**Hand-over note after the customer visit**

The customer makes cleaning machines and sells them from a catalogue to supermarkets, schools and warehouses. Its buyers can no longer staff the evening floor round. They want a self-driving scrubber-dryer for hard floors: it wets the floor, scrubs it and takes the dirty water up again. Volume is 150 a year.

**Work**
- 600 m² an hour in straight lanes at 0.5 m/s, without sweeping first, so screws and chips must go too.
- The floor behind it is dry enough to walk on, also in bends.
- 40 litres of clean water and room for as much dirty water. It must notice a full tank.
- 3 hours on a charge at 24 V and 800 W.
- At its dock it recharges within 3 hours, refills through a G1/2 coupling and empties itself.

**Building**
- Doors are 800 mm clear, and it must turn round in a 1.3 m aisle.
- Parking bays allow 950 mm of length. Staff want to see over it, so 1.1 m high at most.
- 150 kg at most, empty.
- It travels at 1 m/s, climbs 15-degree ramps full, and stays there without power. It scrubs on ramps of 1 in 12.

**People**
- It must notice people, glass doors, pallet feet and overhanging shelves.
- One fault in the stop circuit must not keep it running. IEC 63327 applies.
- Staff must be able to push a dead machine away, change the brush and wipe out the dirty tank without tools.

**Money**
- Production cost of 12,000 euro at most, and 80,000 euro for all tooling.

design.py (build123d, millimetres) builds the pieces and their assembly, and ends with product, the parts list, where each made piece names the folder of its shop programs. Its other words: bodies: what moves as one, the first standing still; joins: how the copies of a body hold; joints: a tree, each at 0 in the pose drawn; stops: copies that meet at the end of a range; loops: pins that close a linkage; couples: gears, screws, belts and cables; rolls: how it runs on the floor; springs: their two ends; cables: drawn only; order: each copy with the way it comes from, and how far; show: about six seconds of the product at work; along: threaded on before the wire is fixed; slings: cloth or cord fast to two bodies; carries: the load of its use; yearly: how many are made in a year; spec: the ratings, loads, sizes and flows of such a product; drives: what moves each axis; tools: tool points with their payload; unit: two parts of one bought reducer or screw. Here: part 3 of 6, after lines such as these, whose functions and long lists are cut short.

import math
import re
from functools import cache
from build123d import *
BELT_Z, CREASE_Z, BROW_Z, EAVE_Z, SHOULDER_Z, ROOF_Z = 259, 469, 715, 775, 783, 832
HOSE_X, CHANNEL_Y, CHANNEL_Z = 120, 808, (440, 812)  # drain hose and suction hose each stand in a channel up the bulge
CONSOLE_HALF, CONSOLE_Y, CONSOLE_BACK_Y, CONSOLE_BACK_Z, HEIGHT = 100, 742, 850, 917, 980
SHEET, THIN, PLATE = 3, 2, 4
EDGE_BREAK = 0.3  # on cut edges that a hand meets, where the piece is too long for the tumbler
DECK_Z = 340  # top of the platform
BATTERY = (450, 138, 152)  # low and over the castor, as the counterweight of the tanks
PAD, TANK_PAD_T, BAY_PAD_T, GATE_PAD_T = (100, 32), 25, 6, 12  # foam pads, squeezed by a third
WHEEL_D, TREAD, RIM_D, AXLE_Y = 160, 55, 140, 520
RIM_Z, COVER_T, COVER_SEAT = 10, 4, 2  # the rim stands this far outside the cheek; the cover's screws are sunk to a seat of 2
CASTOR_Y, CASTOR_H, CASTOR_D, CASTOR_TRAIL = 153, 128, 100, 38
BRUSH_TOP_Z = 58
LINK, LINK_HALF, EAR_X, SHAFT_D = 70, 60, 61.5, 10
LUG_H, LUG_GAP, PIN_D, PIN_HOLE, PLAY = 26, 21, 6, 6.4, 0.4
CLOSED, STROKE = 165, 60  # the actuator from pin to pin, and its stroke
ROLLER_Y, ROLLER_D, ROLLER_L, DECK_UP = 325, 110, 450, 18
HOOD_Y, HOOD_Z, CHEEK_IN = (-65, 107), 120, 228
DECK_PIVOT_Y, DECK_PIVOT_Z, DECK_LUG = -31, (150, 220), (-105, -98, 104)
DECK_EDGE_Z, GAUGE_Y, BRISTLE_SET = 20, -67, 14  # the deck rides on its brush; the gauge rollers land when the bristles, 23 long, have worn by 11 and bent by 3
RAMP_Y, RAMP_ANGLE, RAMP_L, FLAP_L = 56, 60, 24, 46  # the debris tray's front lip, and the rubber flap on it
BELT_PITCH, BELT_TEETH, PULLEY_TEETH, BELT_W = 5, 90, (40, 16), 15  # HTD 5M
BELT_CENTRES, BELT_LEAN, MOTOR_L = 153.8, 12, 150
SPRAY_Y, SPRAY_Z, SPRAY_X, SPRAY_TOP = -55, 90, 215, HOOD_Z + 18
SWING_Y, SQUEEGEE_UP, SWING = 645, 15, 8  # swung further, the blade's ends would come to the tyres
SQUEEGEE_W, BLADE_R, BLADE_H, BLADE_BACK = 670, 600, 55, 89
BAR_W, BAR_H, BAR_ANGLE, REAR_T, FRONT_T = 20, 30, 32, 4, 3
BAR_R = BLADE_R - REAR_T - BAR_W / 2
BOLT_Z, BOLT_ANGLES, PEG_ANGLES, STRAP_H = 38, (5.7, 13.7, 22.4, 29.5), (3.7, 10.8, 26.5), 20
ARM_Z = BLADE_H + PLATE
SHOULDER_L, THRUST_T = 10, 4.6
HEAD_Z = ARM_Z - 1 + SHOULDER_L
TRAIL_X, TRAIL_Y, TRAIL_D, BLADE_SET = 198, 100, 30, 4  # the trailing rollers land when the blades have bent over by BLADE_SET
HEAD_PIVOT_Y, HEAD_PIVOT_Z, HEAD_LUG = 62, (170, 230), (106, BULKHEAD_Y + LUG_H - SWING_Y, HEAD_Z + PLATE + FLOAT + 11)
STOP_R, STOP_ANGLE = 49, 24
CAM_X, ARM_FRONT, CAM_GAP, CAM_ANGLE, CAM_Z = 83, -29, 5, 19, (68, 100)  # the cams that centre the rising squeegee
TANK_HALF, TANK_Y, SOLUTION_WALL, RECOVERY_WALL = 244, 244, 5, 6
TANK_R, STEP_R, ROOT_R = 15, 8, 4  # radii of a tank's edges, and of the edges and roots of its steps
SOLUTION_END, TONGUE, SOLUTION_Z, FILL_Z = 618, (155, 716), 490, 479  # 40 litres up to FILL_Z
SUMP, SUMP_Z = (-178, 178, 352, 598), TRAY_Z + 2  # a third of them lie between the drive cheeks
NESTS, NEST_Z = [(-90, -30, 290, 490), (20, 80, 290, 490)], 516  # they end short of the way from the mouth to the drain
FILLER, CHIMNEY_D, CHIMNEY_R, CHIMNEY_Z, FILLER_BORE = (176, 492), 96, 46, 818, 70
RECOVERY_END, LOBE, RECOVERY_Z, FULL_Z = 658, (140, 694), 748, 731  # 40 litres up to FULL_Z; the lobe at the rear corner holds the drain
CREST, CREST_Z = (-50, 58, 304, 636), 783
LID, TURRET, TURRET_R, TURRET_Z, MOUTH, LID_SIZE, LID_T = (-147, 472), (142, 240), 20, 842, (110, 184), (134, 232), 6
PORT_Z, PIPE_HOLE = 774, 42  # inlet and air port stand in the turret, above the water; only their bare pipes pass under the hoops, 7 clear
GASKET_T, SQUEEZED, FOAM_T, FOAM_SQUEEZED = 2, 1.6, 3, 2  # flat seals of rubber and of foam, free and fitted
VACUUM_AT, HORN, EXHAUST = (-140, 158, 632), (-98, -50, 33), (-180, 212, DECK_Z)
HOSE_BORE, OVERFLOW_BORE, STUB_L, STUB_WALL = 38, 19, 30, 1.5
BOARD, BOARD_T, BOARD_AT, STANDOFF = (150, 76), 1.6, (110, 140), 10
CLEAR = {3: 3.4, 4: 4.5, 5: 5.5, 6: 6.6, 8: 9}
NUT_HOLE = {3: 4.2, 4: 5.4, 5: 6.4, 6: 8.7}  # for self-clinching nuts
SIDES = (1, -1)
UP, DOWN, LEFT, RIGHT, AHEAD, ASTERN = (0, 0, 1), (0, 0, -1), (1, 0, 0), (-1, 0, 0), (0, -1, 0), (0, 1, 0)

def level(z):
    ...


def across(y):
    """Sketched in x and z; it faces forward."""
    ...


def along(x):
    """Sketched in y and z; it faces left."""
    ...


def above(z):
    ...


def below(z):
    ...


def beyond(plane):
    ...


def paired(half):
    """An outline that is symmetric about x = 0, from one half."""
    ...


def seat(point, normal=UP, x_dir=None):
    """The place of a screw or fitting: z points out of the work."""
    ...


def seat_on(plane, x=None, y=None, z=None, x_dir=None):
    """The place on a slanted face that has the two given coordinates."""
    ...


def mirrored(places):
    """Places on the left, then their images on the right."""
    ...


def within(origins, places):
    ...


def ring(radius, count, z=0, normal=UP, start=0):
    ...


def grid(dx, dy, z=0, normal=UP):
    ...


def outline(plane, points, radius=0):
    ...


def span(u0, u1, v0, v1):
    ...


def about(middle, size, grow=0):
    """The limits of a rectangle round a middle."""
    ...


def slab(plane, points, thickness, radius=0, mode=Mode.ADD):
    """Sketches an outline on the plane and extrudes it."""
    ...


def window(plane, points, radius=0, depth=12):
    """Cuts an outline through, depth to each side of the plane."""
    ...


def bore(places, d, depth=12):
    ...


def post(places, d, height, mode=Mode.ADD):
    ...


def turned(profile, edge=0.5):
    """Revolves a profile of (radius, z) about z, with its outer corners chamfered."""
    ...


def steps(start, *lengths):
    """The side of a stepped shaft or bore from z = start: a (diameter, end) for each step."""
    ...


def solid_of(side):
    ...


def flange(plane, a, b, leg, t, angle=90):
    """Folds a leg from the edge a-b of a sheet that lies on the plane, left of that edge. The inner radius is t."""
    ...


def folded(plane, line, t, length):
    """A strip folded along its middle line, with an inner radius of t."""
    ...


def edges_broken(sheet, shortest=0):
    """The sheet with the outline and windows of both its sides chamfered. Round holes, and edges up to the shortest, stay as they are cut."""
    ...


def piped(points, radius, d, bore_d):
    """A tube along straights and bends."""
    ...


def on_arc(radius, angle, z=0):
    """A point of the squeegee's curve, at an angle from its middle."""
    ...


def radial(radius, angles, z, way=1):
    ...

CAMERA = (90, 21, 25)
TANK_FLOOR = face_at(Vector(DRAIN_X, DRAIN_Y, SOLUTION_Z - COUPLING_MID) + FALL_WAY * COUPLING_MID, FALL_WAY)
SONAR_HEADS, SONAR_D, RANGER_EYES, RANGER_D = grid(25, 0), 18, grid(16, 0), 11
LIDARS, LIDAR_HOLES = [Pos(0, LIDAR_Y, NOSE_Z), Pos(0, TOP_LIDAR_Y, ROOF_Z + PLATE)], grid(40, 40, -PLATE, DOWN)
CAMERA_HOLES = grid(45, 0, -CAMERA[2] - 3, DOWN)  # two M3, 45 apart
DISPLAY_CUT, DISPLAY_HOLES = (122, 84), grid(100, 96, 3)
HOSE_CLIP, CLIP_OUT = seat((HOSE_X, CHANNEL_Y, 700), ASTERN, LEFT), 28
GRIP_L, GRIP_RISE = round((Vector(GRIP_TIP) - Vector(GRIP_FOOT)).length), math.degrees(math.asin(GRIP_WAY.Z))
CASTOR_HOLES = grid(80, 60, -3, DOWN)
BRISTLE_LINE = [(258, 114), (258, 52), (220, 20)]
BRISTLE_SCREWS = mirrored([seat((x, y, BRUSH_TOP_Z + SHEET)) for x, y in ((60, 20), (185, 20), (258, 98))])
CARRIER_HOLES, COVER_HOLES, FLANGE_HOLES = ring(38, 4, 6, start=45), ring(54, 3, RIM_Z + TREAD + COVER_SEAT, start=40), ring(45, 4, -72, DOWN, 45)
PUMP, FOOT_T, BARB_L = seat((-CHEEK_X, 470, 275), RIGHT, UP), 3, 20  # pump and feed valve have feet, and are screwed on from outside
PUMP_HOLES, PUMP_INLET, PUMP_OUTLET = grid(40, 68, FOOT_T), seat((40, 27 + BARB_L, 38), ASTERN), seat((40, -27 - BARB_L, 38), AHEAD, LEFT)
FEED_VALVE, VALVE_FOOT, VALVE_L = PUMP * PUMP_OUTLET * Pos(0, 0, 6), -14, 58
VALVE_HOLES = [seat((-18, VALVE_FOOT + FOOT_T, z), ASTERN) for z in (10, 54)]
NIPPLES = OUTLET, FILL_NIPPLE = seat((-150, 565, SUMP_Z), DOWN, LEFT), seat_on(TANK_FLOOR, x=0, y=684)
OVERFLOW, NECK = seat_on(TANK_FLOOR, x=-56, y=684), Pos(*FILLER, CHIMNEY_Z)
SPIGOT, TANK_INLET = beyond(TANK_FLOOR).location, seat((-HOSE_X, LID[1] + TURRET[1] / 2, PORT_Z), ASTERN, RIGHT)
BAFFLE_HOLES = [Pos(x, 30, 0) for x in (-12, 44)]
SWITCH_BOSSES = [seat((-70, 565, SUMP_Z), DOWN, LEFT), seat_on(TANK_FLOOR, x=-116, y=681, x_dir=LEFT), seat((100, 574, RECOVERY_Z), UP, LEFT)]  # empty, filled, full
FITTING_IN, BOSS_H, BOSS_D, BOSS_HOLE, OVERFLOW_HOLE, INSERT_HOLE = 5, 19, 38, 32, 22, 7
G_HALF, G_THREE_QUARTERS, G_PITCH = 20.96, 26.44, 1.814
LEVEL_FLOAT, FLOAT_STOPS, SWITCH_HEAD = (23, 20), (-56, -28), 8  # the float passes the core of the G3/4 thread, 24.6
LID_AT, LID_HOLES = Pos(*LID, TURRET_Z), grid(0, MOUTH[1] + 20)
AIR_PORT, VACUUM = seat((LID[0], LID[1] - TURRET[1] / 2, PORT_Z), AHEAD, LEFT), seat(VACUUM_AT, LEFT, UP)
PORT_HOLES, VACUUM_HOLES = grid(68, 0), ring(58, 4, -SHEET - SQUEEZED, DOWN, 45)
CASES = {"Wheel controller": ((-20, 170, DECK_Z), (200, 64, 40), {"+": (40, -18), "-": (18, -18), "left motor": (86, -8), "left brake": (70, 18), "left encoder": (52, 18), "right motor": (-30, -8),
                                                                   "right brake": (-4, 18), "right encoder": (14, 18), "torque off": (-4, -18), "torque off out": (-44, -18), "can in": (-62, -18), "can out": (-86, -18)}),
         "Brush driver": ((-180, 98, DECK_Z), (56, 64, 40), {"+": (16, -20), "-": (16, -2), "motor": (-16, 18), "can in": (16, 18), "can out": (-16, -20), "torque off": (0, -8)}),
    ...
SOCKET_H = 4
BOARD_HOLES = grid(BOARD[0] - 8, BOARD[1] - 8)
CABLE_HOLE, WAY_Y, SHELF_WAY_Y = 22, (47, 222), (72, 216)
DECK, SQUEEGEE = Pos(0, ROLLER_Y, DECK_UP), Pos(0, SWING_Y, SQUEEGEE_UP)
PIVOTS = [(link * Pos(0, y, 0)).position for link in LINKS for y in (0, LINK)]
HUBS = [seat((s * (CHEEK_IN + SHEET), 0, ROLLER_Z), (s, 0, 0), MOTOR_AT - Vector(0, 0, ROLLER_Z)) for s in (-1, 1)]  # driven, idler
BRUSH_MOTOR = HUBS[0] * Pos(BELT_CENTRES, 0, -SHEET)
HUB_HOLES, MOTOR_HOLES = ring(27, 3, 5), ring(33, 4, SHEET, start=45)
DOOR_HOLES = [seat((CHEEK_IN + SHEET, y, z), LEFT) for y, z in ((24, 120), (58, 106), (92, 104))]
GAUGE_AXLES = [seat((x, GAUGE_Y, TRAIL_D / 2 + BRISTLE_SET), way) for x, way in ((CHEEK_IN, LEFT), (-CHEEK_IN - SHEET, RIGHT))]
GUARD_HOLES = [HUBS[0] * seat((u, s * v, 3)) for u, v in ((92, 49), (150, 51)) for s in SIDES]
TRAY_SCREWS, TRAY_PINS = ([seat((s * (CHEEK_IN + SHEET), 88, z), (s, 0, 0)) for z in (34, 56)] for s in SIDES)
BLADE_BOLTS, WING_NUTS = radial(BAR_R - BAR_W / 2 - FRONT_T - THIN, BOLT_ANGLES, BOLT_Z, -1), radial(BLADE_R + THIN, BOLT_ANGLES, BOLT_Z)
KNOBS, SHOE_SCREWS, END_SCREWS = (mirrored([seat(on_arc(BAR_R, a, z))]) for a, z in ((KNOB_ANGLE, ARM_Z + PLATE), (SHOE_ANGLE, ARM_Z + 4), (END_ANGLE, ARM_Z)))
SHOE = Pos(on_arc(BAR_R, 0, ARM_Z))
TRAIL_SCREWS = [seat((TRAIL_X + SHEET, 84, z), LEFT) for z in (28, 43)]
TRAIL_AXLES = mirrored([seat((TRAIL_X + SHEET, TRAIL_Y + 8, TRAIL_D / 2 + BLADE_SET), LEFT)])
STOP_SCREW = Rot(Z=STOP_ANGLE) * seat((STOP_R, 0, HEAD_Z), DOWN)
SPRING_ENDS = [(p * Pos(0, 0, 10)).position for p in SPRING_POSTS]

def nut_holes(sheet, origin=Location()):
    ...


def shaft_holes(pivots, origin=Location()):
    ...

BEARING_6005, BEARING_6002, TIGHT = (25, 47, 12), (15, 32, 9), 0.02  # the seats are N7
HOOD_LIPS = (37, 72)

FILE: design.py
def hood_sheet():
    (y0, y1), t = HOOD_Y, THIN / 2
    with BuildPart() as hood:
        folded(along(-CHEEK_IN), [(y0 + t, HOOD_LIPS[0]), (y0 + t, HOOD_Z - t), (y1 - t, HOOD_Z - t), (y1 - t, HOOD_LIPS[1])], THIN, 2 * CHEEK_IN - SHEET)
        bore([seat((SPRAY_X, SPRAY_Y, HOOD_Z))], 10.4, 4)
    return hood.part


def make_deck_hood():
    """The edges of its lips are broken; its ends are welded to the side plates."""
    with BuildPart() as hood:
        add(hood_sheet())
        chamfer(hood.edges().filter_by(Axis.X).filter_by(lambda e: round(e.center().Z, 3) in HOOD_LIPS), EDGE_BREAK)
    return hood.part


GAUGE_EAR = [(GAUGE_Y - 8, DECK_EDGE_Z), (GAUGE_Y + 10, DECK_EDGE_Z)]
DECK_FOOT = [(HOOD_Y[1] - 8, DECK_EDGE_Z), (HOOD_Y[1] + 2, DECK_EDGE_Z + 10)]

def make_deck_drive_plate():
    with BuildPart() as plate:
        slab(along(-CHEEK_IN), [GAUGE_EAR[0], *DECK_FOOT, (HOOD_Y[1] + 2, HOOD_Z + 12), (48, HOOD_Z + 12), (22, 250), (-72, 250), (-92, 205), (GAUGE_Y - 8, HOOD_Z - 10)], -SHEET, 3)
        bore(HUBS[:1], 42.2)
        bore(GAUGE_AXLES[1:], CLEAR[6])
        bore(within(HUBS[:1], HUB_HOLES) + TRAY_PINS, 5)  # for self-clinching studs
        with BuildSketch(Plane(BRUSH_MOTOR)):  # slots to tension the belt; the motor lifts out through the middle one
            with Locations((40, 0)):
                SlotCenterToCenter(86, 24)
            with Locations(*[p.position for p in ring(33, 4, start=45)]):
                SlotCenterToCenter(6, CLEAR[6])
        extrude(amount=SHEET, mode=Mode.SUBTRACT)
        nut_holes("Deck drive plate-1", DECK)
    return plate.part


def make_deck_side_plate():
    with BuildPart() as plate:
        slab(along(CHEEK_IN), [*GAUGE_EAR, (-30, 40), (0, 40), (0, 73), (HOOD_Y[1] + 2, 73), (HOOD_Y[1] + 2, HOOD_Z + 12), (GAUGE_Y - 8, HOOD_Z + 12)], -SHEET, 3)
        bore(HUBS[1:], ROLLER_D + 6)
        bore(GAUGE_AXLES[:1], CLEAR[6])
        bore(DOOR_HOLES, 5)  # for self-clinching studs
    return plate.part


def make_idler_door():
    """Three thumb nuts free it. With the deck lowered it slides out through the skirt's notch with the debris tray, and the roller follows."""
    with BuildPart() as door:
        slab(along(CHEEK_IN), [(-62, 48), (-40, 42), (-28, DECK_EDGE_Z), *DECK_FOOT, (HOOD_Y[1] + 2, 104), (76, HOOD_Z + 15), (0, HOOD_Z + 15), (-62, 78)], SHEET, 4)
        bore(HUBS[1:], 42.2)
        bore(within(HUBS[1:], HUB_HOLES), 5)  # for self-clinching studs
        bore(DOOR_HOLES, CLEAR[5])
        bore(TRAY_SCREWS, CLEAR[4])
    return door.part


def make_idler_cover():
    """Lies under the door's thumb nuts, and hides its bearing."""
    inner, outer, step = CHEEK_IN + SHEET + THIN / 2, CHEEK_IN + 19, 90
    with BuildPart() as cover:
        folded(across(-38), [(inner, HOOD_Z + 10), (inner, step), (outer, step), (outer, DECK_EDGE_Z)], THIN, -38 - HOOD_Y[1])
        window(along(inner), [(-40, step + 4), (-38, step + 4), (2, HOOD_Z + 10), (2, HOOD_Z + 12), (-40, HOOD_Z + 12)], 0, 2)
        window(along(inner), [(80, HOOD_Z + 10), (HOOD_Y[1], 104), (HOOD_Y[1], HOOD_Z + 10)], 0, 2)
        window(along(outer), [(HOOD_Y[1] - 12, DECK_EDGE_Z), (HOOD_Y[1], DECK_EDGE_Z), (HOOD_Y[1], DECK_EDGE_Z + 12)], 0, 2)
        bore(DOOR_HOLES, CLEAR[5], 4)
    return cover.part


def make_deck_post():
    with BuildPart() as plate:
        top = DECK_PIVOT_Z[1] + 14
        slab(along(EAR_X), [(DECK_PIVOT_Y - 10, HOOD_Z), (DECK_PIVOT_Y + 50, HOOD_Z), (DECK_PIVOT_Y + 14, top), (DECK_PIVOT_Y - 13, top), (DECK_PIVOT_Y - 13, HOOD_Z + 12)], SHEET, 2)
        shaft_holes(PIVOTS[1:4:2], DECK)
    return plate.part


SPRAY_JETS, SPRAY_BEND = [52 * (k - 3.5) for k in range(8)], 25


def make_spray_bar():
    with BuildPart() as bar:
        piped([(SPRAY_X, SPRAY_Y, SPRAY_TOP), (SPRAY_X, SPRAY_Y, SPRAY_Z), (-CHEEK_IN, SPRAY_Y, SPRAY_Z)], SPRAY_BEND, 10, 8)
        bore([seat((x, SPRAY_Y, SPRAY_Z - 5), DOWN) for x in SPRAY_JETS], 1.5, 3)
    return bar.part


TRAY_HALF = CHEEK_IN - 2 * THIN
RAMP = Plane(seat((1, RAMP_Y, DECK_EDGE_Z + 2 * THIN), Vector(UP).rotate(Axis.X, RAMP_ANGLE), LEFT)).offset(2 * THIN)  # the lip's outer face; its y runs up the slope


def tray_sheet():
    """The roller throws grit up the sloping lip, which keeps it in; the water drains through the floor."""
    x, floor = TRAY_HALF, level(DECK_EDGE_Z)
    with BuildPart() as tray:
        slab(floor, [(2 - x, RAMP_Y), (x, RAMP_Y), (x, 99), (x - 3, 99), (x - 3, 96), (x - 6, 96), (x - 6, 100), (8 - x, 100), (8 - x, 96), (5 - x, 96), (5 - x, 99), (2 - x, 99)], THIN)
        flange(floor, (x, RAMP_Y + 3), (x, 99), 42, THIN)
        flange(floor, (2 - x, 99), (2 - x, RAMP_Y + 3), 42, THIN)
        flange(floor, (x - 6, 100), (8 - x, 100), 46, THIN)
        flange(floor, (2 - x, RAMP_Y), (x, RAMP_Y), RAMP_L, THIN, 180 - RAMP_ANGLE)
        bore([seat((19 * k, 78, DECK_EDGE_Z)) for k in range(-10, 11)], 3, 4)
        nut_holes("Debris tray-1", DECK)
        bore(TRAY_PINS, 6.5, 9)
    return tray.part


def make_debris_tray():
    """It is emptied and wiped out by hand, so its rims and drain holes have their edges broken. The lip's ends lie behind the end walls."""
    with BuildPart() as tray:
        add(edges_broken(tray_sheet(), RAMP_L + 1))
        chamfer(tray.edges().filter_by(lambda e: e.is_closed and e.center().Z < DECK_EDGE_Z + 2 * THIN), EDGE_BREAK)
    return tray.part


def make_tray_flap():
    """Bonded on the tray's lip, it carries the slope on down to 7 above the floor, 3 clear of the bristles."""
    with BuildPart() as flap:
        slab(RAMP, span(1 - TRAY_HALF, TRAY_HALF - 1, RAMP_L - FLAP_L, RAMP_L), GASKET_T)
    return flap.part


HOUSING_IN, HEX_Z, SPINDLE_END, HEX_AF = -31, -31.8, -58, 22  # along the roller, inward from its plate's outer face


def make_roller_housing():
    _, seat_d, wide = BEARING_6002
    with BuildPart() as housing:
        turned(steps(HOUSING_IN, (42, 0), (66, 5)) + steps(5, (seat_d - TIGHT, 5 - wide), (28, HOUSING_IN + wide), (seat_d - TIGHT, HOUSING_IN)))
        bore(HUB_HOLES, CLEAR[5], 6)
    return housing.part


def spindle(end):
    """Turned from hexagon bar, which drives the roller."""
    with BuildPart() as shaft:
        turned(solid_of(steps(HEX_Z, (19, HOUSING_IN), (15, 5), (14.3, 6.1), (14.98, end))), 0)  # groove for DIN 471 15
        chamfer(shaft.edges().group_by(Axis.Z)[-1], 0.5)
        with BuildSketch(level(SPINDLE_END)):
            RegularPolygon(HEX_AF / 2, 6, major_radius=False)
        extrude(amount=HEX_Z - SPINDLE_END)
    return shaft.part


PULLEY_Z, PULLEY_L, PULLEY_KEY_Z = 6.5, 28, 21


def pulley_keyway():
    with BuildSketch(along(4.5)) as floor:
        with Locations((0, PULLEY_KEY_Z)):
            SlotOverall(16, 5, rotation=90)  # DIN 6885 A 5 x 5
    return floor.sketch


def make_drive_spindle():
    with BuildPart() as shaft:
        add(spindle(PULLEY_Z + PULLEY_L - 1))
        extrude(pulley_keyway(), amount=4, mode=Mode.SUBTRACT)
    return shaft.part


def make_idler_spindle():
    return spindle(9)


def make_belt_guard():
    def hull(z, r0, r1):
        lean = math.asin((r0 - r1) / BELT_CENTRES)
        c, s = math.cos(lean), math.sin(lean)
        with BuildSketch(level(z)) as shape:
            Circle(r0)
            with Locations((BELT_CENTRES, 0)):
                Circle(r1)
            Polygon((r0 * s, -r0 * c), (BELT_CENTRES + r1 * s, -r1 * c), (BELT_CENTRES + r1 * s, r1 * c), (r0 * s, r0 * c), align=None)
        return shape.sketch

    ears = [HUBS[0].inverse() * p for p in GUARD_HOLES]
    with BuildPart() as guard:
        extrude(hull(0, 39, 26), amount=39)
        fillet(guard.edges().group_by(Axis.Z)[-1], 3)
        extrude(hull(0, 38.5, 43.5), amount=10)  # over the motor's screws
        for ear in ears:
            u, v, _ = ear.position
            slab(level(0), span(u - 7, u + 7, *sorted((v * 0.7, v + math.copysign(6, v)))), 3, 3)
        extrude(hull(0, 36.5, 23.5), amount=36.5, mode=Mode.SUBTRACT)
        extrude(hull(0, 36, 41), amount=7.5, mode=Mode.SUBTRACT)
        bore(ears, CLEAR[4], 4)
    return guard.part


# ======== Squeegee
def curved_strip(inner, outer, angle, z0, z1):
    with BuildSketch(level(z0)) as band:
        with BuildLine():
            ends = [[tuple(on_arc(r, a))[:2] for a in (-angle, 0, angle)] for r in (inner, outer)]
            for points in ends:
                ThreePointArc(*points)
            for k in (0, 2):
                Line(ends[0][k], ends[1][k])
        make_face()
    extrude(band.sketch, amount=z1 - z0, dir=UP)


BLADE_ANGLE = math.degrees(math.asin(SQUEEGEE_W / 2 / BLADE_R))
BAR_IN, BAR_OUT, STRAP_ANGLE, SLOT = BAR_R - BAR_W / 2, BAR_R + BAR_W / 2, BOLT_ANGLES[-1] + 1.3, (84, 13)
NOTCH_ANGLES, NOTCH, PEG = (2, 8, 14, 20, 26), (6, 7), 9


def make_squeegee_bar():
    with BuildPart() as bar:
        curved_strip(BAR_IN, BAR_OUT, BAR_ANGLE, BLADE_H - BAR_H, BLADE_H)
        bore(WING_NUTS, CLEAR[5], 40)
        window(Plane(SHOE * Pos(0, -0.5, 0)), span(-SLOT[0] / 2, SLOT[0] / 2, -SLOT[1] / 2, SLOT[1] / 2), 6, 40)
        for places, d in ((KNOBS, 8), (SHOE_SCREWS + END_SCREWS, 5)):
            bore([seat((p.position.X, p.position.Y, BLADE_H)) for p in places], d, BAR_H)
    return bar.part


def make_rear_blade():
    with BuildPart() as blade:
        curved_strip(BAR_OUT, BLADE_R, BLADE_ANGLE, 0, BLADE_H)
        bore(WING_NUTS, 6)
    return blade.part


def make_front_blade():
    """Its notches let the water in under the bar."""
    with BuildPart() as blade:
        curved_strip(BAR_IN - FRONT_T, BAR_IN, BLADE_ANGLE, 0, BLADE_H)
        bore(BLADE_BOLTS, 6)
        for place in radial(BAR_IN, NOTCH_ANGLES, 0):
            window(Plane(place), span(-NOTCH[1], NOTCH[1], -NOTCH[0] / 2, NOTCH[0] / 2), 0, 5)
    return blade.part


def strap(inner):
    with BuildPart() as strip:
        curved_strip(inner, inner + THIN, STRAP_ANGLE, BOLT_Z - STRAP_H / 2, BOLT_Z + STRAP_H / 2)
        bore(radial(inner, BOLT_ANGLES, BOLT_Z), CLEAR[5], 4)
        for place in radial(inner, PEG_ANGLES, BOLT_Z):
            window(Plane(place), span(-PEG / 2, PEG / 2, -PEG / 2, PEG / 2), 0, 4)
    return edges_broken(strip.part)


def make_rear_strap():
    return strap(BLADE_R)


def make_front_strap():
    return strap(BAR_IN - FRONT_T - THIN)


def carrier_sheet():
    top, root = level(BLADE_H), TRAIL_X - 2 * PLATE
    with BuildPart() as carrier:
        curved_strip(BAR_IN - FRONT_T, BLADE_R, BAR_ANGLE, BLADE_H, ARM_Z)
        for s in SIDES:
            slab(top, [(s * x, y) for x, y in ((80, 78), (root - 4, 48), (root - 4, 72), (root, 72), (root, 100), (root - 30, 100))][::s], PLATE)
            flange(top, *[(s * root, y) for y in (72, 100)][::s], 30, PLATE, -90)
        window(Plane(SHOE * Pos(0, -0.5, 0)), span(-SLOT[0] / 2, SLOT[0] / 2, -SLOT[1] / 2, SLOT[1] / 2), 6)
        bore(KNOBS, CLEAR[8])
        bore(SHOE_SCREWS + END_SCREWS, CLEAR[5])
        bore(mirrored(TRAIL_SCREWS), CLEAR[5], 9)
    return carrier.part


def make_squeegee_carrier():
    return edges_broken(carrier_sheet())


def make_roller_arm():
    """Its slots set how far the blades bend over."""
    with BuildPart() as arm:
        slab(along(TRAIL_X), [(75, 54), (75, 18), (TRAIL_Y - 2, 10), (TRAIL_Y + 17, 10), (TRAIL_Y + 17, 28), (95, 54)], SHEET, 4)
        with BuildSketch(along(TRAIL_X)):
            with Locations(*[(p.position.Y, p.position.Z) for p in TRAIL_SCREWS]):
                SlotCenterToCenter(5, CLEAR[5], 90)
        extrude(amount=SHEET, mode=Mode.SUBTRACT)
        bore(TRAIL_AXLES[:1], CLEAR[6])
    return arm.part


def make_trailing_roller():
    with BuildPart() as roller:
        turned(steps(0.25, (TRAIL_D, 19.75)) + steps(19.75, (8.2, 0.25)), 1)
    return roller.part


def make_suction_shoe():
    def funnel(wall, z0):
        with BuildSketch(level(z0)) as foot:
            Ellipse(SLOT[0] / 2 + 6 + wall * 3, SLOT[1] / 2 + 2 + wall * 2)
        with BuildSketch(level(18)) as neck:
            Circle(HOSE_BORE / 2 - 3 + wall * 2.5)
        return [foot.sketch, neck.sketch]

    with BuildPart() as shoe:
        slab(level(0), span(-82, 82, -17, 15), 4, 8)
        loft(funnel(2.6, 3))
        post([Pos(0, 0, 18)], HOSE_BORE + 7, 12)
        loft(funnel(0, 0), mode=Mode.SUBTRACT)
        post([Pos(0, 0, 18)], HOSE_BORE + 0.2, 12, Mode.SUBTRACT)
        bore([SHOE.inverse() * p for p in SHOE_SCREWS], CLEAR[5], 5)
    return shoe.part


def make_swing_arm():
    """The knobs clamp the squeegee in open slots, so that it pulls off if it catches."""
    (x, y, _), end = KNOBS[0].position, Vector(STOP_R, 0).rotate(Axis.Z, SWING)
    with BuildPart() as arm:
        slab(level(ARM_Z), paired([(CAM_X + 13, ARM_FRONT), (x + 18, y - 24), (x + 18, y + 14), (x - 22, y + 14), (x - 42, y - 18)]), PLATE, 6)
        bore([seat((0, 0, ARM_Z))], 12)
        with BuildSketch(level(ARM_Z)):
            with Locations(*[(s * x, y + 10) for s in SIDES]):
                SlotCenterToCenter(20, CLEAR[8], 90)
            with Locations(Rot(Z=STOP_ANGLE) * Pos(end.X, 0)):
                SlotOverall(2 * end.Y + 13, 15, rotation=90)  # the stop screw's head of 13 runs in it
        extrude(amount=PLATE, mode=Mode.SUBTRACT)
    return arm.part


def make_thrust_washer():
    with BuildPart() as washer:
        turned(steps(0, (48, THRUST_T)) + steps(THRUST_T, (12.4, 0)))
    return washer.part


def make_head_plate():
    x, y, _ = HEAD_LUG
    with BuildPart() as plate:
        slab(level(HEAD_Z), [(-70, 0), (-26, -24), (x + 18, -24), (x + 18, y + 16), (70, y + 24), (70, 42), (-70, 42)], PLATE, 4)
        bore([seat((0, 0, HEAD_Z)), STOP_SCREW], 8.2)
    return plate.part


def make_head_ear():
    z0, y, top = HEAD_Z + PLATE, HEAD_PIVOT_Y, HEAD_PIVOT_Z[1] + 13
    with BuildPart() as ear:
        slab(along(EAR_X), [(10, z0), (40, z0), (40, 130), (y + 12, 156), (y + 12, top), (y - 14, top), (y - 20, 178), (14, 140)], SHEET, 3)
        shaft_holes(PIVOTS[5::2], SQUEEGEE)
        nut_holes("Head ear-1", SQUEEGEE)
    return ear.part


SPRING_D, SPRING_WIRE, SPRING_L = 14, 1.6, round((SPRING_ENDS[1] - SPRING_ENDS[0]).length - 4, 1)


def make_squeegee_spring():
    """A tension spring across the links: it presses the blades down."""
    with BuildPart() as spring:
        turned(steps(0, (SPRING_D, SPRING_L)) + steps(SPRING_L, (SPRING_D - 2 * SPRING_WIRE, 0)), 0)
    return spring.part


# ======== Tanks
def tank(plan, bottom, top, wall, floor, roof):
    """The outside of a tank between two planes, and the room inside. floor and roof list their steps, raised or sunk: limits, corner radius, and the level where each ends."""
    def body(inset):
        with BuildPart() as shape:
            with BuildSketch():
                add(outline(Plane.XY, plan, TANK_R + 3))
                if inset:
                    offset(amount=-inset)
            extrude(amount=HEIGHT)
            for face in (bottom, top):
                split(bisect_by=face.offset(-inset), keep=Keep.BOTTOM)
            fillet(shape.faces().filter_by(lambda f: abs(f.normal_at().Z) > 0.9).edges(), TANK_R - inset)
            for shapes, face, out in ((floor, bottom, -1), (roof, top, 1)):
                for (x0, x1, y0, y1), corner, end in shapes:
                    foot = seat_on(face, x=x0, y=(y0 + y1) / 2).position
                    raised = out * (end - foot.Z) > 0
                    grow, way = (-inset, out) if raised else (inset, -out)
                    with BuildPart(mode=Mode.ADD if raised else Mode.SUBTRACT) as block:
                        slab(level(end - out * inset), span(x0 - grow, x1 + grow, y0 - grow, y1 + grow), -way * (abs(end - foot.Z) + 10), corner + grow)
                        fillet(block.edges().group_by(Axis.Z)[-(way > 0)], (STEP_R if raised else ROOT_R) + grow)
                    flat = shape.faces().filter_by(GeomType.PLANE).filter_by(lambda f: f.inner_wires() and abs(face.to_local_coords(f.center()).Z + inset) < 0.01)[0]
                    fillet(flat.inner_wires().sort_by_distance(foot)[0].edges(), ROOT_R + inset if raised else STEP_R - inset)
        return shape.part

    return body(0), body(wall)


@cache
def solution_bodies():
    """Its sump hangs in the platform's window, its ribs locate the recovery tank, and its chimney rises to the filler cap."""
    plan = paired([(TANK_HALF, TANK_Y), (TANK_HALF, SOLUTION_END), (TONGUE[0], SOLUTION_END), TONGUE])
    return tank(plan, above(DECK_Z), TANK_FLOOR, SOLUTION_WALL, [(SUMP, 20, SUMP_Z)],
                [*((nest, 20, NEST_Z) for nest in NESTS), (about(FILLER, (CHIMNEY_D, CHIMNEY_D)), CHIMNEY_R, CHIMNEY_Z)])


@cache
def recovery_bodies():
    """Grooves, crest, turret and the notch round the chimney stiffen it against the vacuum; the hoops' pads press on the crest."""
    (notch_x, _, *notch_y), (lobe_x, lobe_y) = about(FILLER, (CHIMNEY_D, CHIMNEY_D), 8), LOBE
    plan = [(-TANK_HALF, TANK_Y), (TANK_HALF, TANK_Y), (TANK_HALF, notch_y[0]), (notch_x, notch_y[0]), (notch_x, notch_y[1]), (TANK_HALF, notch_y[1]),
            (TANK_HALF, lobe_y), (lobe_x, lobe_y), (lobe_x, RECOVERY_END), (-TANK_HALF, RECOVERY_END)]
    return tank(plan, beyond(TANK_FLOOR), below(RECOVERY_Z), RECOVERY_WALL, [((x0 - 3, x1 + 3, y0 - 3, y1 + 3), 23, NEST_Z + 2) for x0, x1, y0, y1 in NESTS],
                [(CREST, 20, CREST_Z), (about(LID, TURRET), TURRET_R, TURRET_Z)])


def make_solution_tank():
    outside, inside = solution_bodies()
    with BuildPart() as shell:
        add(outside)
        add(inside, mode=Mode.SUBTRACT)
        bore([NECK], FILLER_BORE, 8)
        bore(NIPPLES, 14, 8)
        bore([OVERFLOW], OVERFLOW_HOLE, 8)
        bore(SWITCH_BOSSES[:2], BOSS_HOLE, 8)
    return shell.part


MOUTH_EDGE = span(*about(LID, MOUTH))
PORT_SCREWS = within([AIR_PORT], PORT_HOLES) + within([TANK_INLET], BAFFLE_HOLES)


def make_recovery_tank():
    outside, inside = recovery_bodies()
    with BuildPart() as shell:
        add(outside)
        add(inside, mode=Mode.SUBTRACT)
        window(level(TURRET_Z), MOUTH_EDGE, 15, 8)
        bore(within([LID_AT], LID_HOLES), INSERT_HOLE, 8)
        bore([SPIGOT, AIR_PORT], HOSE_BORE, 8)
        bore([TANK_INLET], PIPE_HOLE, 8)
        bore(PORT_SCREWS, CLEAR[4], 8)
        bore(SWITCH_BOSSES[2:], BOSS_HOLE, 8)
    return shell.part


# The fittings are spin-welded into the tanks' walls.
BARB_NECK = (4, 14)


def barbed(hole, flange_d, hose, bore_d, length):
    neck, barb = BARB_NECK
    with BuildPart() as fitting:
        turned([*steps(-FITTING_IN, (hole - 0.4, 0), (flange_d, neck), (hose, barb), (hose + 1.4, barb + 1)), (hose / 2 - 0.4, length),
                (bore_d / 2 + 0.5, length), (bore_d / 2, length - 0.5), (bore_d / 2, 0.5 - FITTING_IN), (bore_d / 2 + 0.5, -FITTING_IN)], 0)
    return fitting.part


def make_hose_spigot():
    return barbed(HOSE_BORE, 44, HOSE_BORE - 1, 31, 22)


def make_hose_nipple():
    return barbed(14, 24, 12, 8, 20)


def make_overflow_nipple():
    return barbed(OVERFLOW_HOLE, 30, OVERFLOW_BORE, 16, 22)


def make_switch_boss():
    """Tapped G3/4 (ISO 228), so that a level switch goes in from outside with its float on."""
    with BuildPart() as boss:
        turned(solid_of(steps(-FITTING_IN, (BOSS_HOLE - 0.4, 0), (BOSS_D, BOSS_H))))
        bore([Pos(0, 0, BOSS_H)], G_THREE_QUARTERS, BOSS_H + FITTING_IN)
    return boss.part


def make_lid_gasket():
    with BuildPart() as gasket:
        slab(level(0), span(*about((0, 0), TURRET, -STEP_R)), FOAM_T, 12)
        window(level(0), span(*about((0, 0), MOUTH)), 15)
        bore(LID_HOLES, 11)
    return gasket.part


def make_tank_lid():
    """Two knobs hold it on the turret. Under it an arm passes between float and baffle, to wash the tank out."""
    with BuildPart() as lid:
        slab(level(0), span(*about((0, 0), LID_SIZE)), LID_T, 14)
        bore(LID_HOLES, CLEAR[5])
    return lid.part


# From the air port, whose y is up and whose z is forward
CAGE_AT, CAGE_L, CAGE_D, BALL_D, PIPE_FOOT, PIPE_FLANGE, PIPE_OUT = (0, 18, -66), 125, 45, 38, -RECOVERY_WALL - FOAM_SQUEEZED, span(-44, 44, -24, 24), 66
CAGE_PLACE, DUCT_BACK, SLIDE_HALF, SLIDE_T, CATCH_Y = seat(CAGE_AT, ASTERN, LEFT), -34, 31, 3, 16
# One ball rides on the other, which floats 17 deep. So the seat stands 61 above the full level, and yet is shut at z 739: under the tank's ceiling, and 18 under the inlet.
BALLS = [Pos(0, 0, 3 - CAGE_L + math.sqrt((BALL_D / 2) ** 2 - 10 ** 2) + k * BALL_D) for k in (0, 1)]


def make_standpipe():
    """Draws the air through the float's seat under the turret's roof, and out through its wall into the air hose. The cage slides into the rails under the seat."""
    (_, v, w), half, rail = CAGE_AT, SLIDE_HALF + 4, SLIDE_HALF + 0.3
    with BuildPart() as pipe:
        slab(level(PIPE_FOOT), PIPE_FLANGE, -14, 8)
        turned(solid_of([*steps(PIPE_FOOT, (HOSE_BORE - 0.6, PIPE_OUT - 1)), (HOSE_BORE / 2 - 1.3, PIPE_OUT)]), 0)
        slab(along(-half), [(-20, PIPE_FOOT), (-20, DUCT_BACK), (v - 6, DUCT_BACK), (v - 6, w - 26), (v + 28, w - 26), (v + 28, PIPE_FOOT)], 2 * half)
        slab(along(-26), [(-17, PIPE_FOOT - 3), (-17, DUCT_BACK + 3), (v + 3, DUCT_BACK + 3), (v + 3, w - 23), (v + 25, w - 23), (v + 25, PIPE_FOOT - 3)], 52, 2, Mode.SUBTRACT)
        slot = [(rail, v), (rail, v - SLIDE_T - 0.2), (CAGE_D / 2 + 1, v - SLIDE_T - 0.2), (CAGE_D / 2 + 1, v - 8)]
        slab(level(DUCT_BACK), paired(slot), -60, 0, Mode.SUBTRACT)
        slab(Plane(CAGE_PLACE), span(-rail - 1, rail + 1, CATCH_Y - 1.9, CATCH_Y + 1.9), -SLIDE_T - 0.2, 0, Mode.SUBTRACT)
        post([Pos(0, 0, PIPE_FOOT - 4)], 31, PIPE_OUT + 14, Mode.SUBTRACT)
        bore([CAGE_PLACE], 28, 4)
        bore(PORT_HOLES, 3.2, 20)
    return pipe.part


def make_standpipe_gasket():
    with BuildPart() as gasket:
        slab(level(-RECOVERY_WALL), PIPE_FLANGE, -FOAM_T, 8)
        bore([Location()], HOSE_BORE)
        bore(PORT_HOLES, CLEAR[4])
    return gasket.part


def make_float_cage():
    """Two spring fingers click into the rails, so that it pulls off by hand with its balls and filter. Its windows lie high above the water, and the balls rest below the draught."""
    with BuildPart() as cage:
        post([Pos(0, 0, -CAGE_L)], CAGE_D, CAGE_L)
        slab(level(0), span(-SLIDE_HALF, SLIDE_HALF, CAGE_AT[2] - DUCT_BACK, 26), -SLIDE_T, 2)
        for s in SIDES:
            slab(level(0), [(s * x, y) for x, y in ((SLIDE_HALF, CATCH_Y - 2.5), (SLIDE_HALF + 1, CATCH_Y), (SLIDE_HALF, CATCH_Y + 2.5))][::s], -SLIDE_T)
            window(level(0), span(*sorted(s * (SLIDE_HALF - x) for x in (3, 4.5)), -6, 28), 0, SLIDE_T + 1)
        post([Pos(0, 0, 3 - CAGE_L)], BALL_D + 2, CAGE_L, Mode.SUBTRACT)
        for place in ring(21, 6, 0):
            window(Plane(place * Pos(0, 0, -26) * Rot(Y=90)), span(-18, 18, -8, 8), 3, 4)
        bore([Pos(0, 0, -CAGE_L)], 20, 4)
    return cage.part


def make_inlet_baffle():
    """The jet from the inlet strikes its plate. The water runs off its floor down the wall, and the air leaves sideways, not onto the water or toward the float."""
    (left, v, _), (right, _, _) = (p.position for p in BAFFLE_HOLES)
    with BuildPart() as baffle:
        slab(along(left - 12), [(v + 6, -RECOVERY_WALL), (v - 6, -RECOVERY_WALL), (v - 6, -35), (-22, -35), (-25, -14), (-28, -14), (-25, -38), (v + 6, -38)], right - left + 24, 1)
        bore(BAFFLE_HOLES, 3.2, 21)
    return baffle.part


def make_port_gasket():
    with BuildPart() as gasket:
        post([Pos(0, 0, -GASKET_T)], 132, GASKET_T)
        bore([Location()], 42)
        bore(VACUUM_HOLES, CLEAR[5])
    return gasket.part


def pad(thickness):
    length, width = PAD
    with BuildPart() as block:
        slab(level(0), span(-length / 2, length / 2, -width / 2, width / 2), thickness, 2)
    return block.part


def make_foam_pad():
    return pad(TANK_PAD_T)


def make_bay_pad():
    return pad(BAY_PAD_T)


def make_gate_pad():
    return pad(GATE_PAD_T)


def make_control_board():
    with BuildPart() as board:
        slab(level(0), span(-BOARD[0] / 2, BOARD[0] / 2, -BOARD[1] / 2, BOARD[1] / 2), BOARD_T)
        bore(BOARD_HOLES, 3.2)
    return board.part


# ======== Bought parts, modelled to their outside sizes
def hexagon(across_flats, z0, z1, mode=Mode.ADD):
    with BuildSketch(level(z0)) as section:
        RegularPolygon(across_flats / 2, 6, major_radius=False)
    extrude(section.sketch, amount=z1 - z0, dir=UP, mode=mode)


def tube(outer, inner, z0, z1, edge=0):
    with BuildPart() as part:
        turned(steps(z0, (outer, z1)) + steps(z1, (inner, z0)), edge)
    return part.part


def make_button_screw(d, length):
    with BuildPart() as screw:
        turned([(0, -length), (0.38 * d, -length), (d / 2, 0.12 * d - length), (d / 2, 0), (0.95 * d, 0), (0.95 * d, 0.1 * d), (0.78 * d, 0.33 * d), (0.4 * d, 0.55 * d), (0, 0.55 * d)], 0)
        hexagon(0.6 * d, 0.2 * d, d, Mode.SUBTRACT)
    return screw.part


def make_cap_screw(d, length):
    with BuildPart() as screw:
        turned(solid_of(steps(-length, (d, 0), (1.5 * d + 1, d))), 0.3)
        hexagon(0.8 * d, 0.4 * d, d, Mode.SUBTRACT)
    return screw.part


def make_tapping_screw(d, length):
    with BuildPart() as screw:
        turned([(0, -length), (0.1 * d, -length), (d / 2, 0.8 * d - length), (d / 2, 0), (0.95 * d, 0), (0.95 * d, 0.48 * d), (0.62 * d, 0.8 * d), (0, 0.8 * d)], 0)
    return screw.part


def make_shoulder_screw(shoulder, length, d, thread):
    with BuildPart() as screw:
        turned(solid_of(steps(-thread, (d, 0), (shoulder - 0.04, length), (1.6 * shoulder, length + 0.7 * shoulder))), 0.3)
        hexagon(shoulder / 2, length + 2, length + shoulder, Mode.SUBTRACT)
    return screw.part


def make_knob(across_lobes, d, length):
    with BuildPart() as knob:
        turned(solid_of(steps(-length, (d, 0), (0.45 * across_lobes, 0.22 * across_lobes), (across_lobes, 0.5 * across_lobes))), 0.6)
        post(ring(0.62 * across_lobes, 5, 0.22 * across_lobes), 0.46 * across_lobes, across_lobes, Mode.SUBTRACT)
    return knob.part


def make_nut(d, across_flats, height):
    with BuildPart() as nut:
        hexagon(across_flats, 0, height)
        bore([Location()], d, height)
    return nut.part


def make_lock_nut(d):
    across_flats, body, height = {5: (8, 4.7, 6.2), 6: (10, 5.2, 7), 8: (13, 6.8, 9.2)}[d]
    with BuildPart() as nut:
        hexagon(across_flats, 0, body)
        turned([(0, body), (0.47 * across_flats, body), (0.4 * across_flats, height), (0, height)], 0)
        bore([Location()], d, height)
    return nut.part


def make_press_nut(d):
    body, height = {3: (6.3, 1.5), 4: (7.9, 2), 5: (8.7, 2), 6: (11, 4)}[d]
    with BuildPart() as nut:
        turned(steps(-0.9, (NUT_HOLE[d], 0), (body, height)) + steps(height, (d, -0.9)), 0)
    return nut.part


def make_stud():
    with BuildPart() as stud:
        turned([(0, 0), *steps(0, (5, 15.4)), (1.9, 16), (0, 16)], 0)
    return stud.part


def make_thumb_nut():
    with BuildPart() as nut:
        turned(steps(0, (10, 6.5), (20, 11.5)) + steps(11.5, (5, 0)), 0)
    return nut.part


def make_wing_nut():
    with BuildPart() as nut:
        turned([(2.5, 0), (5, 0), (4, 6.5), (2.5, 6.5)], 0)
        for s in SIDES:
            slab(along(-1), [(s * v, z) for v, z in ((3.5, 1), (12.5, 8), (12.5, 13), (8, 13), (3.5, 6))], 2)
    return nut.part


def make_e_clip(groove, outside, t):
    with BuildPart() as clip:
        add(tube(outside, groove, 0, t))
        window(level(0), span(0, outside, -0.42 * groove, 0.42 * groove))
    return clip.part


def make_standoff(d, across_flats, length, stud):
    with BuildPart() as standoff:
        hexagon(across_flats, 0, length)
        post([Pos(0, 0, -stud)], d, stud)
        bore([Pos(0, 0, length)], d, 7)
    return standoff.part


def make_key(wide, high, length):
    with BuildPart() as key:
        with BuildSketch():
            SlotOverall(length, wide)
        extrude(amount=high)
    return key.part


def make_inner_ring(size):
    return tube(size[0] + 0.32 * (size[1] - size[0]), size[0], 0, size[2])


def make_outer_ring(size):
    return tube(size[1], size[0] + 0.32 * (size[1] - size[0]) + 0.1, 0, size[2], 0.3)


def make_flanged_bush():
    with BuildPart() as bush:
        turned(steps(-6, (12, 0), (18, 1)) + steps(1, (10.08, -6)), 0)
    return bush.part


def make_grommet(wall, hole=CABLE_HOLE, lip=3, high=2, rim=2):
    with BuildPart() as grommet:
        turned([(hole / 2 - 0.5, -wall - 2), (hole / 2 + 0.8, -wall), *steps(-wall, (hole, 0), (hole + 2 * lip, high)), *steps(high, (hole - 2 * rim, -wall - 2))], 0)
    return grommet.part


def make_spring_post():
    with BuildPart() as anchor:
        turned(solid_of(steps(-6, (5, 0), (8, 3), (4, 17), (8, 19))), 0)
    return anchor.part


def make_tyre():
    with BuildPart() as tyre:
        add(tube(WHEEL_D, RIM_D + 0.1, RIM_Z, RIM_Z + TREAD))
        fillet(tyre.edges().filter_by(GeomType.CIRCLE).group_by(SortBy.RADIUS)[-1], 5)
    return tyre.part


def make_reducer_case():
    with BuildPart() as case:
        turned(solid_of(steps(-60, (76, -16), (90, -PLATE))))
        slab(level(-64), span(-40, 40, -40, 40), 8, 5)
        bore([Pos(0, 0, -PLATE)], 34.2, 60)
        bore(CARRIER_HOLES, 6, 21)
        bore(FLANGE_HOLES, 6, 16)
    return case.part


def make_reducer_input():
    with BuildPart() as sun:
        turned([(0, -44), (5, -44), (5, -63), *steps(-63, (33.8, -41), (12, -37)), (0, -37)], 0)
    return sun.part


def make_reducer_output():
    with BuildPart() as output:
        turned([(0, -36.5), (6.2, -36.5), (6.2, -40.5), *steps(-40.5, (34, -8.5)), *steps(-8.5, (20, -35)), (0, -35)])
        slab(level(-35), span(0, 12.8, -3, 3), 27, 0, Mode.SUBTRACT)
    return output.part


def make_wheel_stator():
    with BuildPart() as stator:
        turned(steps(-130, (76, -64)) + steps(-64, (10.1, -72), (45, -122), (10.1, -130)))
        slab(level(-72), span(-40, 40, -40, 40), 8, 5)
        bore([Pos(0, 0, -64)], 10.1, 8)
        bore(FLANGE_HOLES, CLEAR[6], 8)
    return stator.part

def make_wheel_rotor():
    with BuildPart() as rotor:
        turned(solid_of(steps(-172, (10, -121), (44, -73), (10, -45))))
    return rotor.part


BRAKE_ANCHOR = seat((66, 0, -161), DOWN)


def make_wheel_brake():
    """A cable through the anchor pulls its hand-release lever."""
    with BuildPart() as brake:
        add(tube(76, 10.4, -162, -130, 1))
        for z in (-161, -138):
            slab(level(z), span(34, 73, -8, 8), 4, 3)
        post([BRAKE_ANCHOR * seat((0, 0, -2), DOWN)], 2, 23)
    return brake.part


def make_wheel_encoder():
    with BuildPart() as encoder:
        turned([(0, -178), *steps(-178, (44, -162)), *steps(-162, (10.4, -174)), (0, -174)])
    return encoder.part


def make_castor_top():
    with BuildPart() as top:
        slab(level(0), span(-50, 50, -42.5, 42.5), -3, 8)
        post([Pos(0, 0, -8)], 64, 5)
        bore(CASTOR_HOLES, 9)
    return top.part


def make_castor_fork():
    z = CASTOR_D / 2 - CASTOR_H
    with BuildPart() as fork:
        post([Pos(0, 0, -20)], 64, 11.9)
        for y in (-22, 24.5):
            slab(across(y), [(20, -17), (-20, -17), (-CASTOR_TRAIL - 12, z), (-CASTOR_TRAIL - 6, z - 11), (-CASTOR_TRAIL + 10, z - 8)], 2.5)
        post([seat((-CASTOR_TRAIL, -28, z), ASTERN)], 10, 56)
    return fork.part


def make_castor_wheel():
    with BuildPart() as wheel:
        turned(steps(-21.8, (24, -16), (CASTOR_D, 16), (24, 21.8)) + steps(21.8, (10.1, -21.8)), 1.5)
    return wheel.part


def make_strip_brush():
    with BuildPart() as brush:
        with BuildSketch(level(3)):
            with BuildLine():
                FilletPolyline(*paired(BRISTLE_LINE), radius=30)
            trace(line_width=12)
        extrude(amount=BRUSH_TOP_Z - 3)
        bore(BRISTLE_SCREWS, 3.2, 14)
    return brush.part


ACTUATOR_GLAND = seat((38, 0, -108), DOWN)


def make_actuator_case():
    """Its top pin lies on x at the origin, the rod leaves along -z, and the motor lies toward x."""
    with BuildPart() as case:
        post([seat((-10, 0, 0), LEFT)], 20, 20)
        slab(level(0), span(-10, 10, -10, 10), -14)
        with BuildSketch(level(-44)):
            with Locations((19, 0)):
                SlotOverall(78, 40)
        extrude(amount=30)
        turned(solid_of(steps(17.2 - CLOSED, (36, 31.2 - CLOSED), (33, -43))))
        post([seat((38, 0, -44), DOWN)], 34, 58)
        post([ACTUATOR_GLAND * Pos(0, 0, -12)], 10, 12)
        post([seat((0, 0, -42), DOWN)], 20.3, CLOSED, Mode.SUBTRACT)
        bore([seat((0, 0, 0), LEFT)], PIN_HOLE)
    return case.part


def make_actuator_rod():
    with BuildPart() as rod:
        turned(solid_of(steps(-10, (20, CLOSED - 44))), 2)
        bore([seat((0, 0, 0), LEFT)], PIN_HOLE)
    return rod.part


def make_scrub_roller():
    """A polypropylene core with a hexagon socket in each end, and eighteen rows of nylon bristles."""
    half, socket = ROLLER_L / 2, CHEEK_IN + SHEET + SPINDLE_END - 0.5
    with BuildPart() as roller:
        post([Pos(0, 0, -half)], 64, ROLLER_L)
        with BuildSketch(level(-half)):
            with PolarLocations(ROLLER_D / 2 - 13, 18):
                Rectangle(25.8, 7)
        extrude(amount=ROLLER_L)
        bore([Pos(0, 0, s * half) for s in SIDES], 48, 29)
        hexagon(HEX_AF + 0.3, socket, half, Mode.SUBTRACT)
        hexagon(HEX_AF + 0.3, -half, -socket, Mode.SUBTRACT)
    return roller.part


def make_brush_motor():
    with BuildPart() as motor:
        turned(steps(-MOTOR_L, (74, -132), (82, -12), (84, 0)) + steps(0, (8.1, -16), (50, -130), (8.1, -140)) + [(0, -140), (0, -MOTOR_L)], 0.8)
        bore(MOTOR_HOLES, 6, 13)
    return motor.part


def make_brush_rotor():
    with BuildPart() as rotor:
        turned(solid_of(steps(-139, (8, -129), (49, -17), (8, SHEET + PULLEY_Z + PULLEY_L - 1))), 0.3)
        slab(level(SHEET + 2), span(3.5, 5, -4, 4), 40, 0, Mode.SUBTRACT)
    return rotor.part


PITCH_R = [n * BELT_PITCH / (2 * math.pi) for n in PULLEY_TEETH]


def make_pulley(large):
    radius, teeth = PITCH_R[not large] - 0.6, PULLEY_TEETH[not large]
    with BuildPart() as pulley:
        turned(solid_of(steps(0, (40 if large else 20, 8), (2 * radius + 7, 9.5), (2 * radius, PULLEY_L - 1.5), (2 * radius + 7, PULLEY_L))), 0)
        post(ring(radius - 0.5, teeth, 9.5), 3.2, PULLEY_L - 11, Mode.SUBTRACT)
        bore([Location()], 15 if large else 8, PULLEY_L)
        if large:
            slab(level(0), span(0, 9.8, -2.5, 2.5), PULLEY_L, 0, Mode.SUBTRACT)
        bore([seat((0, 20, 4), ASTERN) if large else seat((10, 0, 4), LEFT)], 4, 16 if large else 8)
    return pulley.part


def make_belt():
    """Drawn by its back; its teeth lie in the pulleys' grooves"""
    (r0, r1), lean = PITCH_R, math.asin((PITCH_R[0] - PITCH_R[1]) / BELT_CENTRES)
    c, s = math.cos(lean), math.sin(lean)
    with BuildPart() as belt:
        with BuildSketch(level(PULLEY_Z + 10.5)):
            for grow, mode in ((1.2, Mode.ADD), (-0.6, Mode.SUBTRACT)):
                a, b = r0 + grow, r1 + grow
                Circle(a, mode=mode)
                with Locations((BELT_CENTRES, 0)):
                    Circle(b, mode=mode)
                Polygon((a * s, -a * c), (BELT_CENTRES + b * s, -b * c), (BELT_CENTRES + b * s, b * c), (a * s, a * c), align=None, mode=mode)
        extrude(amount=BELT_W)
    return belt.part


def make_sonar():
    with BuildPart() as sonar:
        with BuildSketch():
            SlotOverall(51, 25)
        extrude(amount=2)
        post([p * Pos(0, 0, -12) for p in SONAR_HEADS], SONAR_D, 15.5)
        post([p * Pos(0, 0, 2) for p in SONAR_HEADS], SONAR_D - 4, 2, Mode.SUBTRACT)
    return sonar.part


def make_ranger():
    with BuildPart() as ranger:
        with BuildSketch():
            SlotOverall(33, 17)
        extrude(amount=2.5)
        post([p * Pos(0, 0, -12) for p in RANGER_EYES], RANGER_D, 12)
        post([p * Pos(0, 0, 1) for p in RANGER_EYES], RANGER_D, 2, Mode.SUBTRACT)
    return ranger.part


def make_lidar():
    with BuildPart() as lidar:
        turned(solid_of(steps(0, (70, 17), (58, 30), (61, 44))), 1)
        bore(LIDAR_HOLES, 3, PLATE + 7)
    return lidar.part


def make_camera_body():
    with BuildPart() as body:
        with BuildSketch():
            SlotOverall(*CAMERA[:2])
        extrude(amount=-CAMERA[2])
        with BuildSketch():
            SlotOverall(CAMERA[0] - 6, CAMERA[1] - 6)
        extrude(amount=-2, mode=Mode.SUBTRACT)
        bore(CAMERA_HOLES, 3, 8)
    return body.part


def make_camera_glass():
    with BuildPart() as glass:
        with BuildSketch(level(-2)):
            SlotOverall(CAMERA[0] - 6, CAMERA[1] - 6)
        extrude(amount=1.8)
        bore([Pos(x, 0, 0) for x in (-31, -16, 0, 31)], 9, 0.8)
    return glass.part


def make_block(length, width, height, radius=1):
    with BuildPart() as block:
        slab(level(0), span(-length / 2, length / 2, -width / 2, width / 2), height, radius)
    return block.part


def make_case(name):
    _, (length, width, height), sockets = CASES[name]
    with BuildPart() as case:
        add(make_block(length, width, height, 3))
        slab(level(0), span(-length / 2 - 11, length / 2 + 11, -width / 4, width / 4), 3, 2)
        bore(grid(length + 12, 0), CLEAR[4])
        post([Pos(x, y, height) for x, y in sockets.values()], 12, SOCKET_H)
        for k in range(length // 10 - 1 if length > 50 else 0):  # cooling fins
            slab(level(6), span(8 + 10 * k - length / 2, 14 + 10 * k - length / 2, width / 2 - 5, width / 2), height, 0, Mode.SUBTRACT)
    return case.part


BATTERY_POLES = [seat((x, -BATTERY[1] / 2, 44), AHEAD) for x in (150, 190)]


def make_battery():
    length, width, height = BATTERY
    with BuildPart() as battery:
        add(make_block(length, width, height, 6))
        chamfer(battery.edges().group_by(Axis.Z)[0] + battery.edges().group_by(Axis.Z)[-1], 3)
        bore(BATTERY_POLES, 28, 6)
        post([p * Pos(0, 0, -6) for p in BATTERY_POLES], 16, 6)  # M8 terminals
    return battery.part


def make_vacuum_motor():
    """Two-stage bypass motor; its inlet faces -z, and its exhaust horn points to -x."""
    with BuildPart() as motor:
        turned(steps(0, (144, 62), (96, 72), (86, 140), (78, 158)) + [(0, 158), (0, 152)] + steps(152, (10.1, 138), (52, 76), (10.1, 54), (132, 12), (42, 0)), 1)
        post([seat(HORN, LEFT)], HOSE_BORE, 78)
        post([seat(HORN, LEFT)], HOSE_BORE - 5, 70, Mode.SUBTRACT)
        post([Pos(0, 0, 12)], 132, 42, Mode.SUBTRACT)
        bore(VACUUM_HOLES, 5, 14)
    return motor.part


def make_vacuum_rotor():
    with BuildPart() as rotor:
        turned(solid_of(steps(15, (10, 78), (50, 136), (10, 151))))
    return rotor.part


def make_vacuum_impeller():
    with BuildPart() as impeller:
        add(tube(124, 10, 15, 51))
        for z in (17, 34):
            for place in ring(41, 8, z):
                slab(Plane(place), span(-24, 24, -7, 7), 15, 0, Mode.SUBTRACT)
    return impeller.part


def make_foam_sleeve():
    with BuildPart() as sleeve:
        add(tube(156, 144, 2, 62))
        slab(level(0), span(-100, 0, HORN[1] - 26, HORN[1] + 26), 70, 0, Mode.SUBTRACT)
    return sleeve.part


def make_pump():
    with BuildPart() as pump:
        add(make_block(90, 52, 8, 4))
        add(make_block(54, 82, FOOT_T, 6))
        post([seat((-48, 0, 32), LEFT)], 52, 70)
        slab(along(22), span(-27, 27, 5, 60), 34, 6)
        post(within([PUMP_INLET, PUMP_OUTLET], [Pos(0, 0, -BARB_L - 1)]), 12, BARB_L + 1)
        bore(PUMP_HOLES, CLEAR[4], FOOT_T)
    return pump.part


def make_feed_valve():
    with BuildPart() as valve:
        turned(steps(0, (12, BARB_L), (20, BARB_L + 24), (10, VALVE_L)) + steps(VALVE_L, (6, 0)))
        slab(along(-9), span(VALVE_FOOT, 14, BARB_L, BARB_L + 24), -34, 2)
        slab(across(VALVE_FOOT), span(-25, -11, 4, 60), -FOOT_T, 3)
        bore(VALVE_HOLES, CLEAR[4], FOOT_T)
    return valve.part


FILTER_END = 92


def make_filter():
    with BuildPart() as strainer:
        turned(steps(22, (12, 36), (20, 52), (38, 82), (10, FILTER_END)) + steps(FILTER_END, (6, 78), (30, 56), (8, 22)))
        post([seat((7, 0, 44), LEFT)], 12, 16)  # the tap, which also drains the tank
    return strainer.part


FILTER_AT = seat(OUTLET.position + Vector(0, -4, -38), ASTERN, DOWN)


def make_filter_hose():
    x, y, z = OUTLET.position
    with BuildPart() as elbow:
        piped([(x, y, z - 4), (x, y, FILTER_AT.position.Z), (FILTER_AT * Pos(0, 0, 36)).position], 14, 18, 11.6)
    return elbow.part


def make_level_switch():
    """Its reed closes when the magnet in the float passes the middle between the two collars."""
    far, near = FLOAT_STOPS
    with BuildPart() as switch:
        turned(solid_of(steps(far - 2, (14, far), (8, near), (14, -14), (G_THREE_QUARTERS, 0))))
        hexagon(32, 0, SWITCH_HEAD)
    return switch.part


def make_level_float():
    return tube(LEVEL_FLOAT[0], 8.6, 0, LEVEL_FLOAT[1], 1)


ISOLATOR_STUDS = [seat((24, y, -19), LEFT) for y in (-8, 8)]


def make_isolator():
    with BuildPart() as switch:
        slab(level(-SHEET), span(-20, 20, -18, 18), -30, 3)
        post([Pos(0, 0, -SHEET)], 22, 11)
        slab(level(8), span(-9, 9, -3, 3), 11, 2)
        post([p * Pos(0, 0, -4) for p in ISOLATOR_STUDS], 12, 4)
    return switch.part


def make_display():
    wide, high = DISPLAY_CUT
    with BuildPart() as display:
        add(make_block(wide + 10, high + 22, 3, 4))
        bore(DISPLAY_HOLES, CLEAR[3], 4)
        slab(level(0), span(0.3 - wide / 2, wide / 2 - 0.3, 0.3 - high / 2, high / 2 - 0.3), -20, 3)
    return display.part


def make_button(head_d, head_h):
    with BuildPart() as button:
        turned(solid_of(steps(-40, (22, 0), (29, 4), (20, head_h / 2), (head_d, head_h))), 1)
    return button.part


def make_contact():
    with BuildPart() as contact:
        turned(solid_of(steps(-22, (8, 0), (44, 4))))
    return contact.part


def make_inlet():
    """The dock's coupling, or a hose, screws into its G1/2 socket."""
    with BuildPart() as inlet:
        turned(steps(-30, (G_HALF, -16), (G_THREE_QUARTERS, 0), (34, 10)) + steps(10, (G_HALF, -4), (10, -30)))
    return inlet.part


FILL_VALVE_END = -80


def make_fill_valve():
    with BuildPart() as valve:
        turned(steps(FILL_VALVE_END, (12, -62), (28, -18)) + steps(-18, (G_HALF, -31), (8, FILL_VALVE_END)))
        slab(along(12), span(-15, 15, -60, -32), 34, 3)
    return valve.part


NECK_THREAD = 76


def make_filler_neck():
    return tube(NECK_THREAD, FILLER_BORE - 2, 0, 11)


def make_filler_cap():
    """It is turned by the bar across its cup."""
    top = ROOF_Z - CHIMNEY_Z
    with BuildPart() as cap:
        turned([(0, -2), (32, -2), (32, 11), *steps(11, (NECK_THREAD, 1)), *steps(1, (90, top)), (29, top), (29, 1), (0, 1)], 0)
        slab(level(0), span(-30, 30, -3, 3), top)
    return cap.part


def make_rivet_nut():
    with BuildPart() as nut:
        turned(solid_of(steps(-16, (INSERT_HOLE, 0), (10, 1))), 0)
        bore([Pos(0, 0, 1)], 5, 14)
    return nut.part


def make_worm_clip():
    with BuildPart() as clip:
        add(tube(HOSE_BORE + 8, HOSE_BORE + 6.4, 0, 12))
        slab(level(0), span(HOSE_BORE / 2 + 3.4, HOSE_BORE / 2 + 13, -10, 10), 12, 2)
    return clip.part


def make_key_switch():
    with BuildPart() as switch:
        turned(solid_of(steps(-40, (22, 0), (29, 4), (18, 6))))
        slab(level(6), span(-1, 1, -5, 5), -8, 0, Mode.SUBTRACT)
    return switch.part


RELEASE_L = 45


def make_brake_release():
    """While it is pulled, its handle holds both brakes off, and its switch opens the stop circuit. Let go, it springs back."""
    with BuildPart() as control:
        turned(solid_of(steps(-RELEASE_L, (22, 0), (29, 4), (10, 28))))
        post([seat((-30, 0, 28), LEFT)], 14, 60)
    return control.part


def make_grip():
    with BuildPart() as grip:
        turned([*steps(0, (35, 10), (32, GRIP_L - 8), (35, GRIP_L)), (0, GRIP_L), (0, GRIP_L - 4), *steps(GRIP_L - 4, (24.2, 0))], 0.7)
    return grip.part


ELBOW_END = (46, 0, 36)


def make_suction_elbow():
    with BuildPart() as elbow:
        piped([(0, 0, 0), (0, 0, ELBOW_END[2]), ELBOW_END], 21, HOSE_BORE, 33)
    return elbow.part


PIPE_END = seat((-HOSE_X, CHANNEL_Y + CLIP_OUT, PORT_Z - 60), DOWN, LEFT)
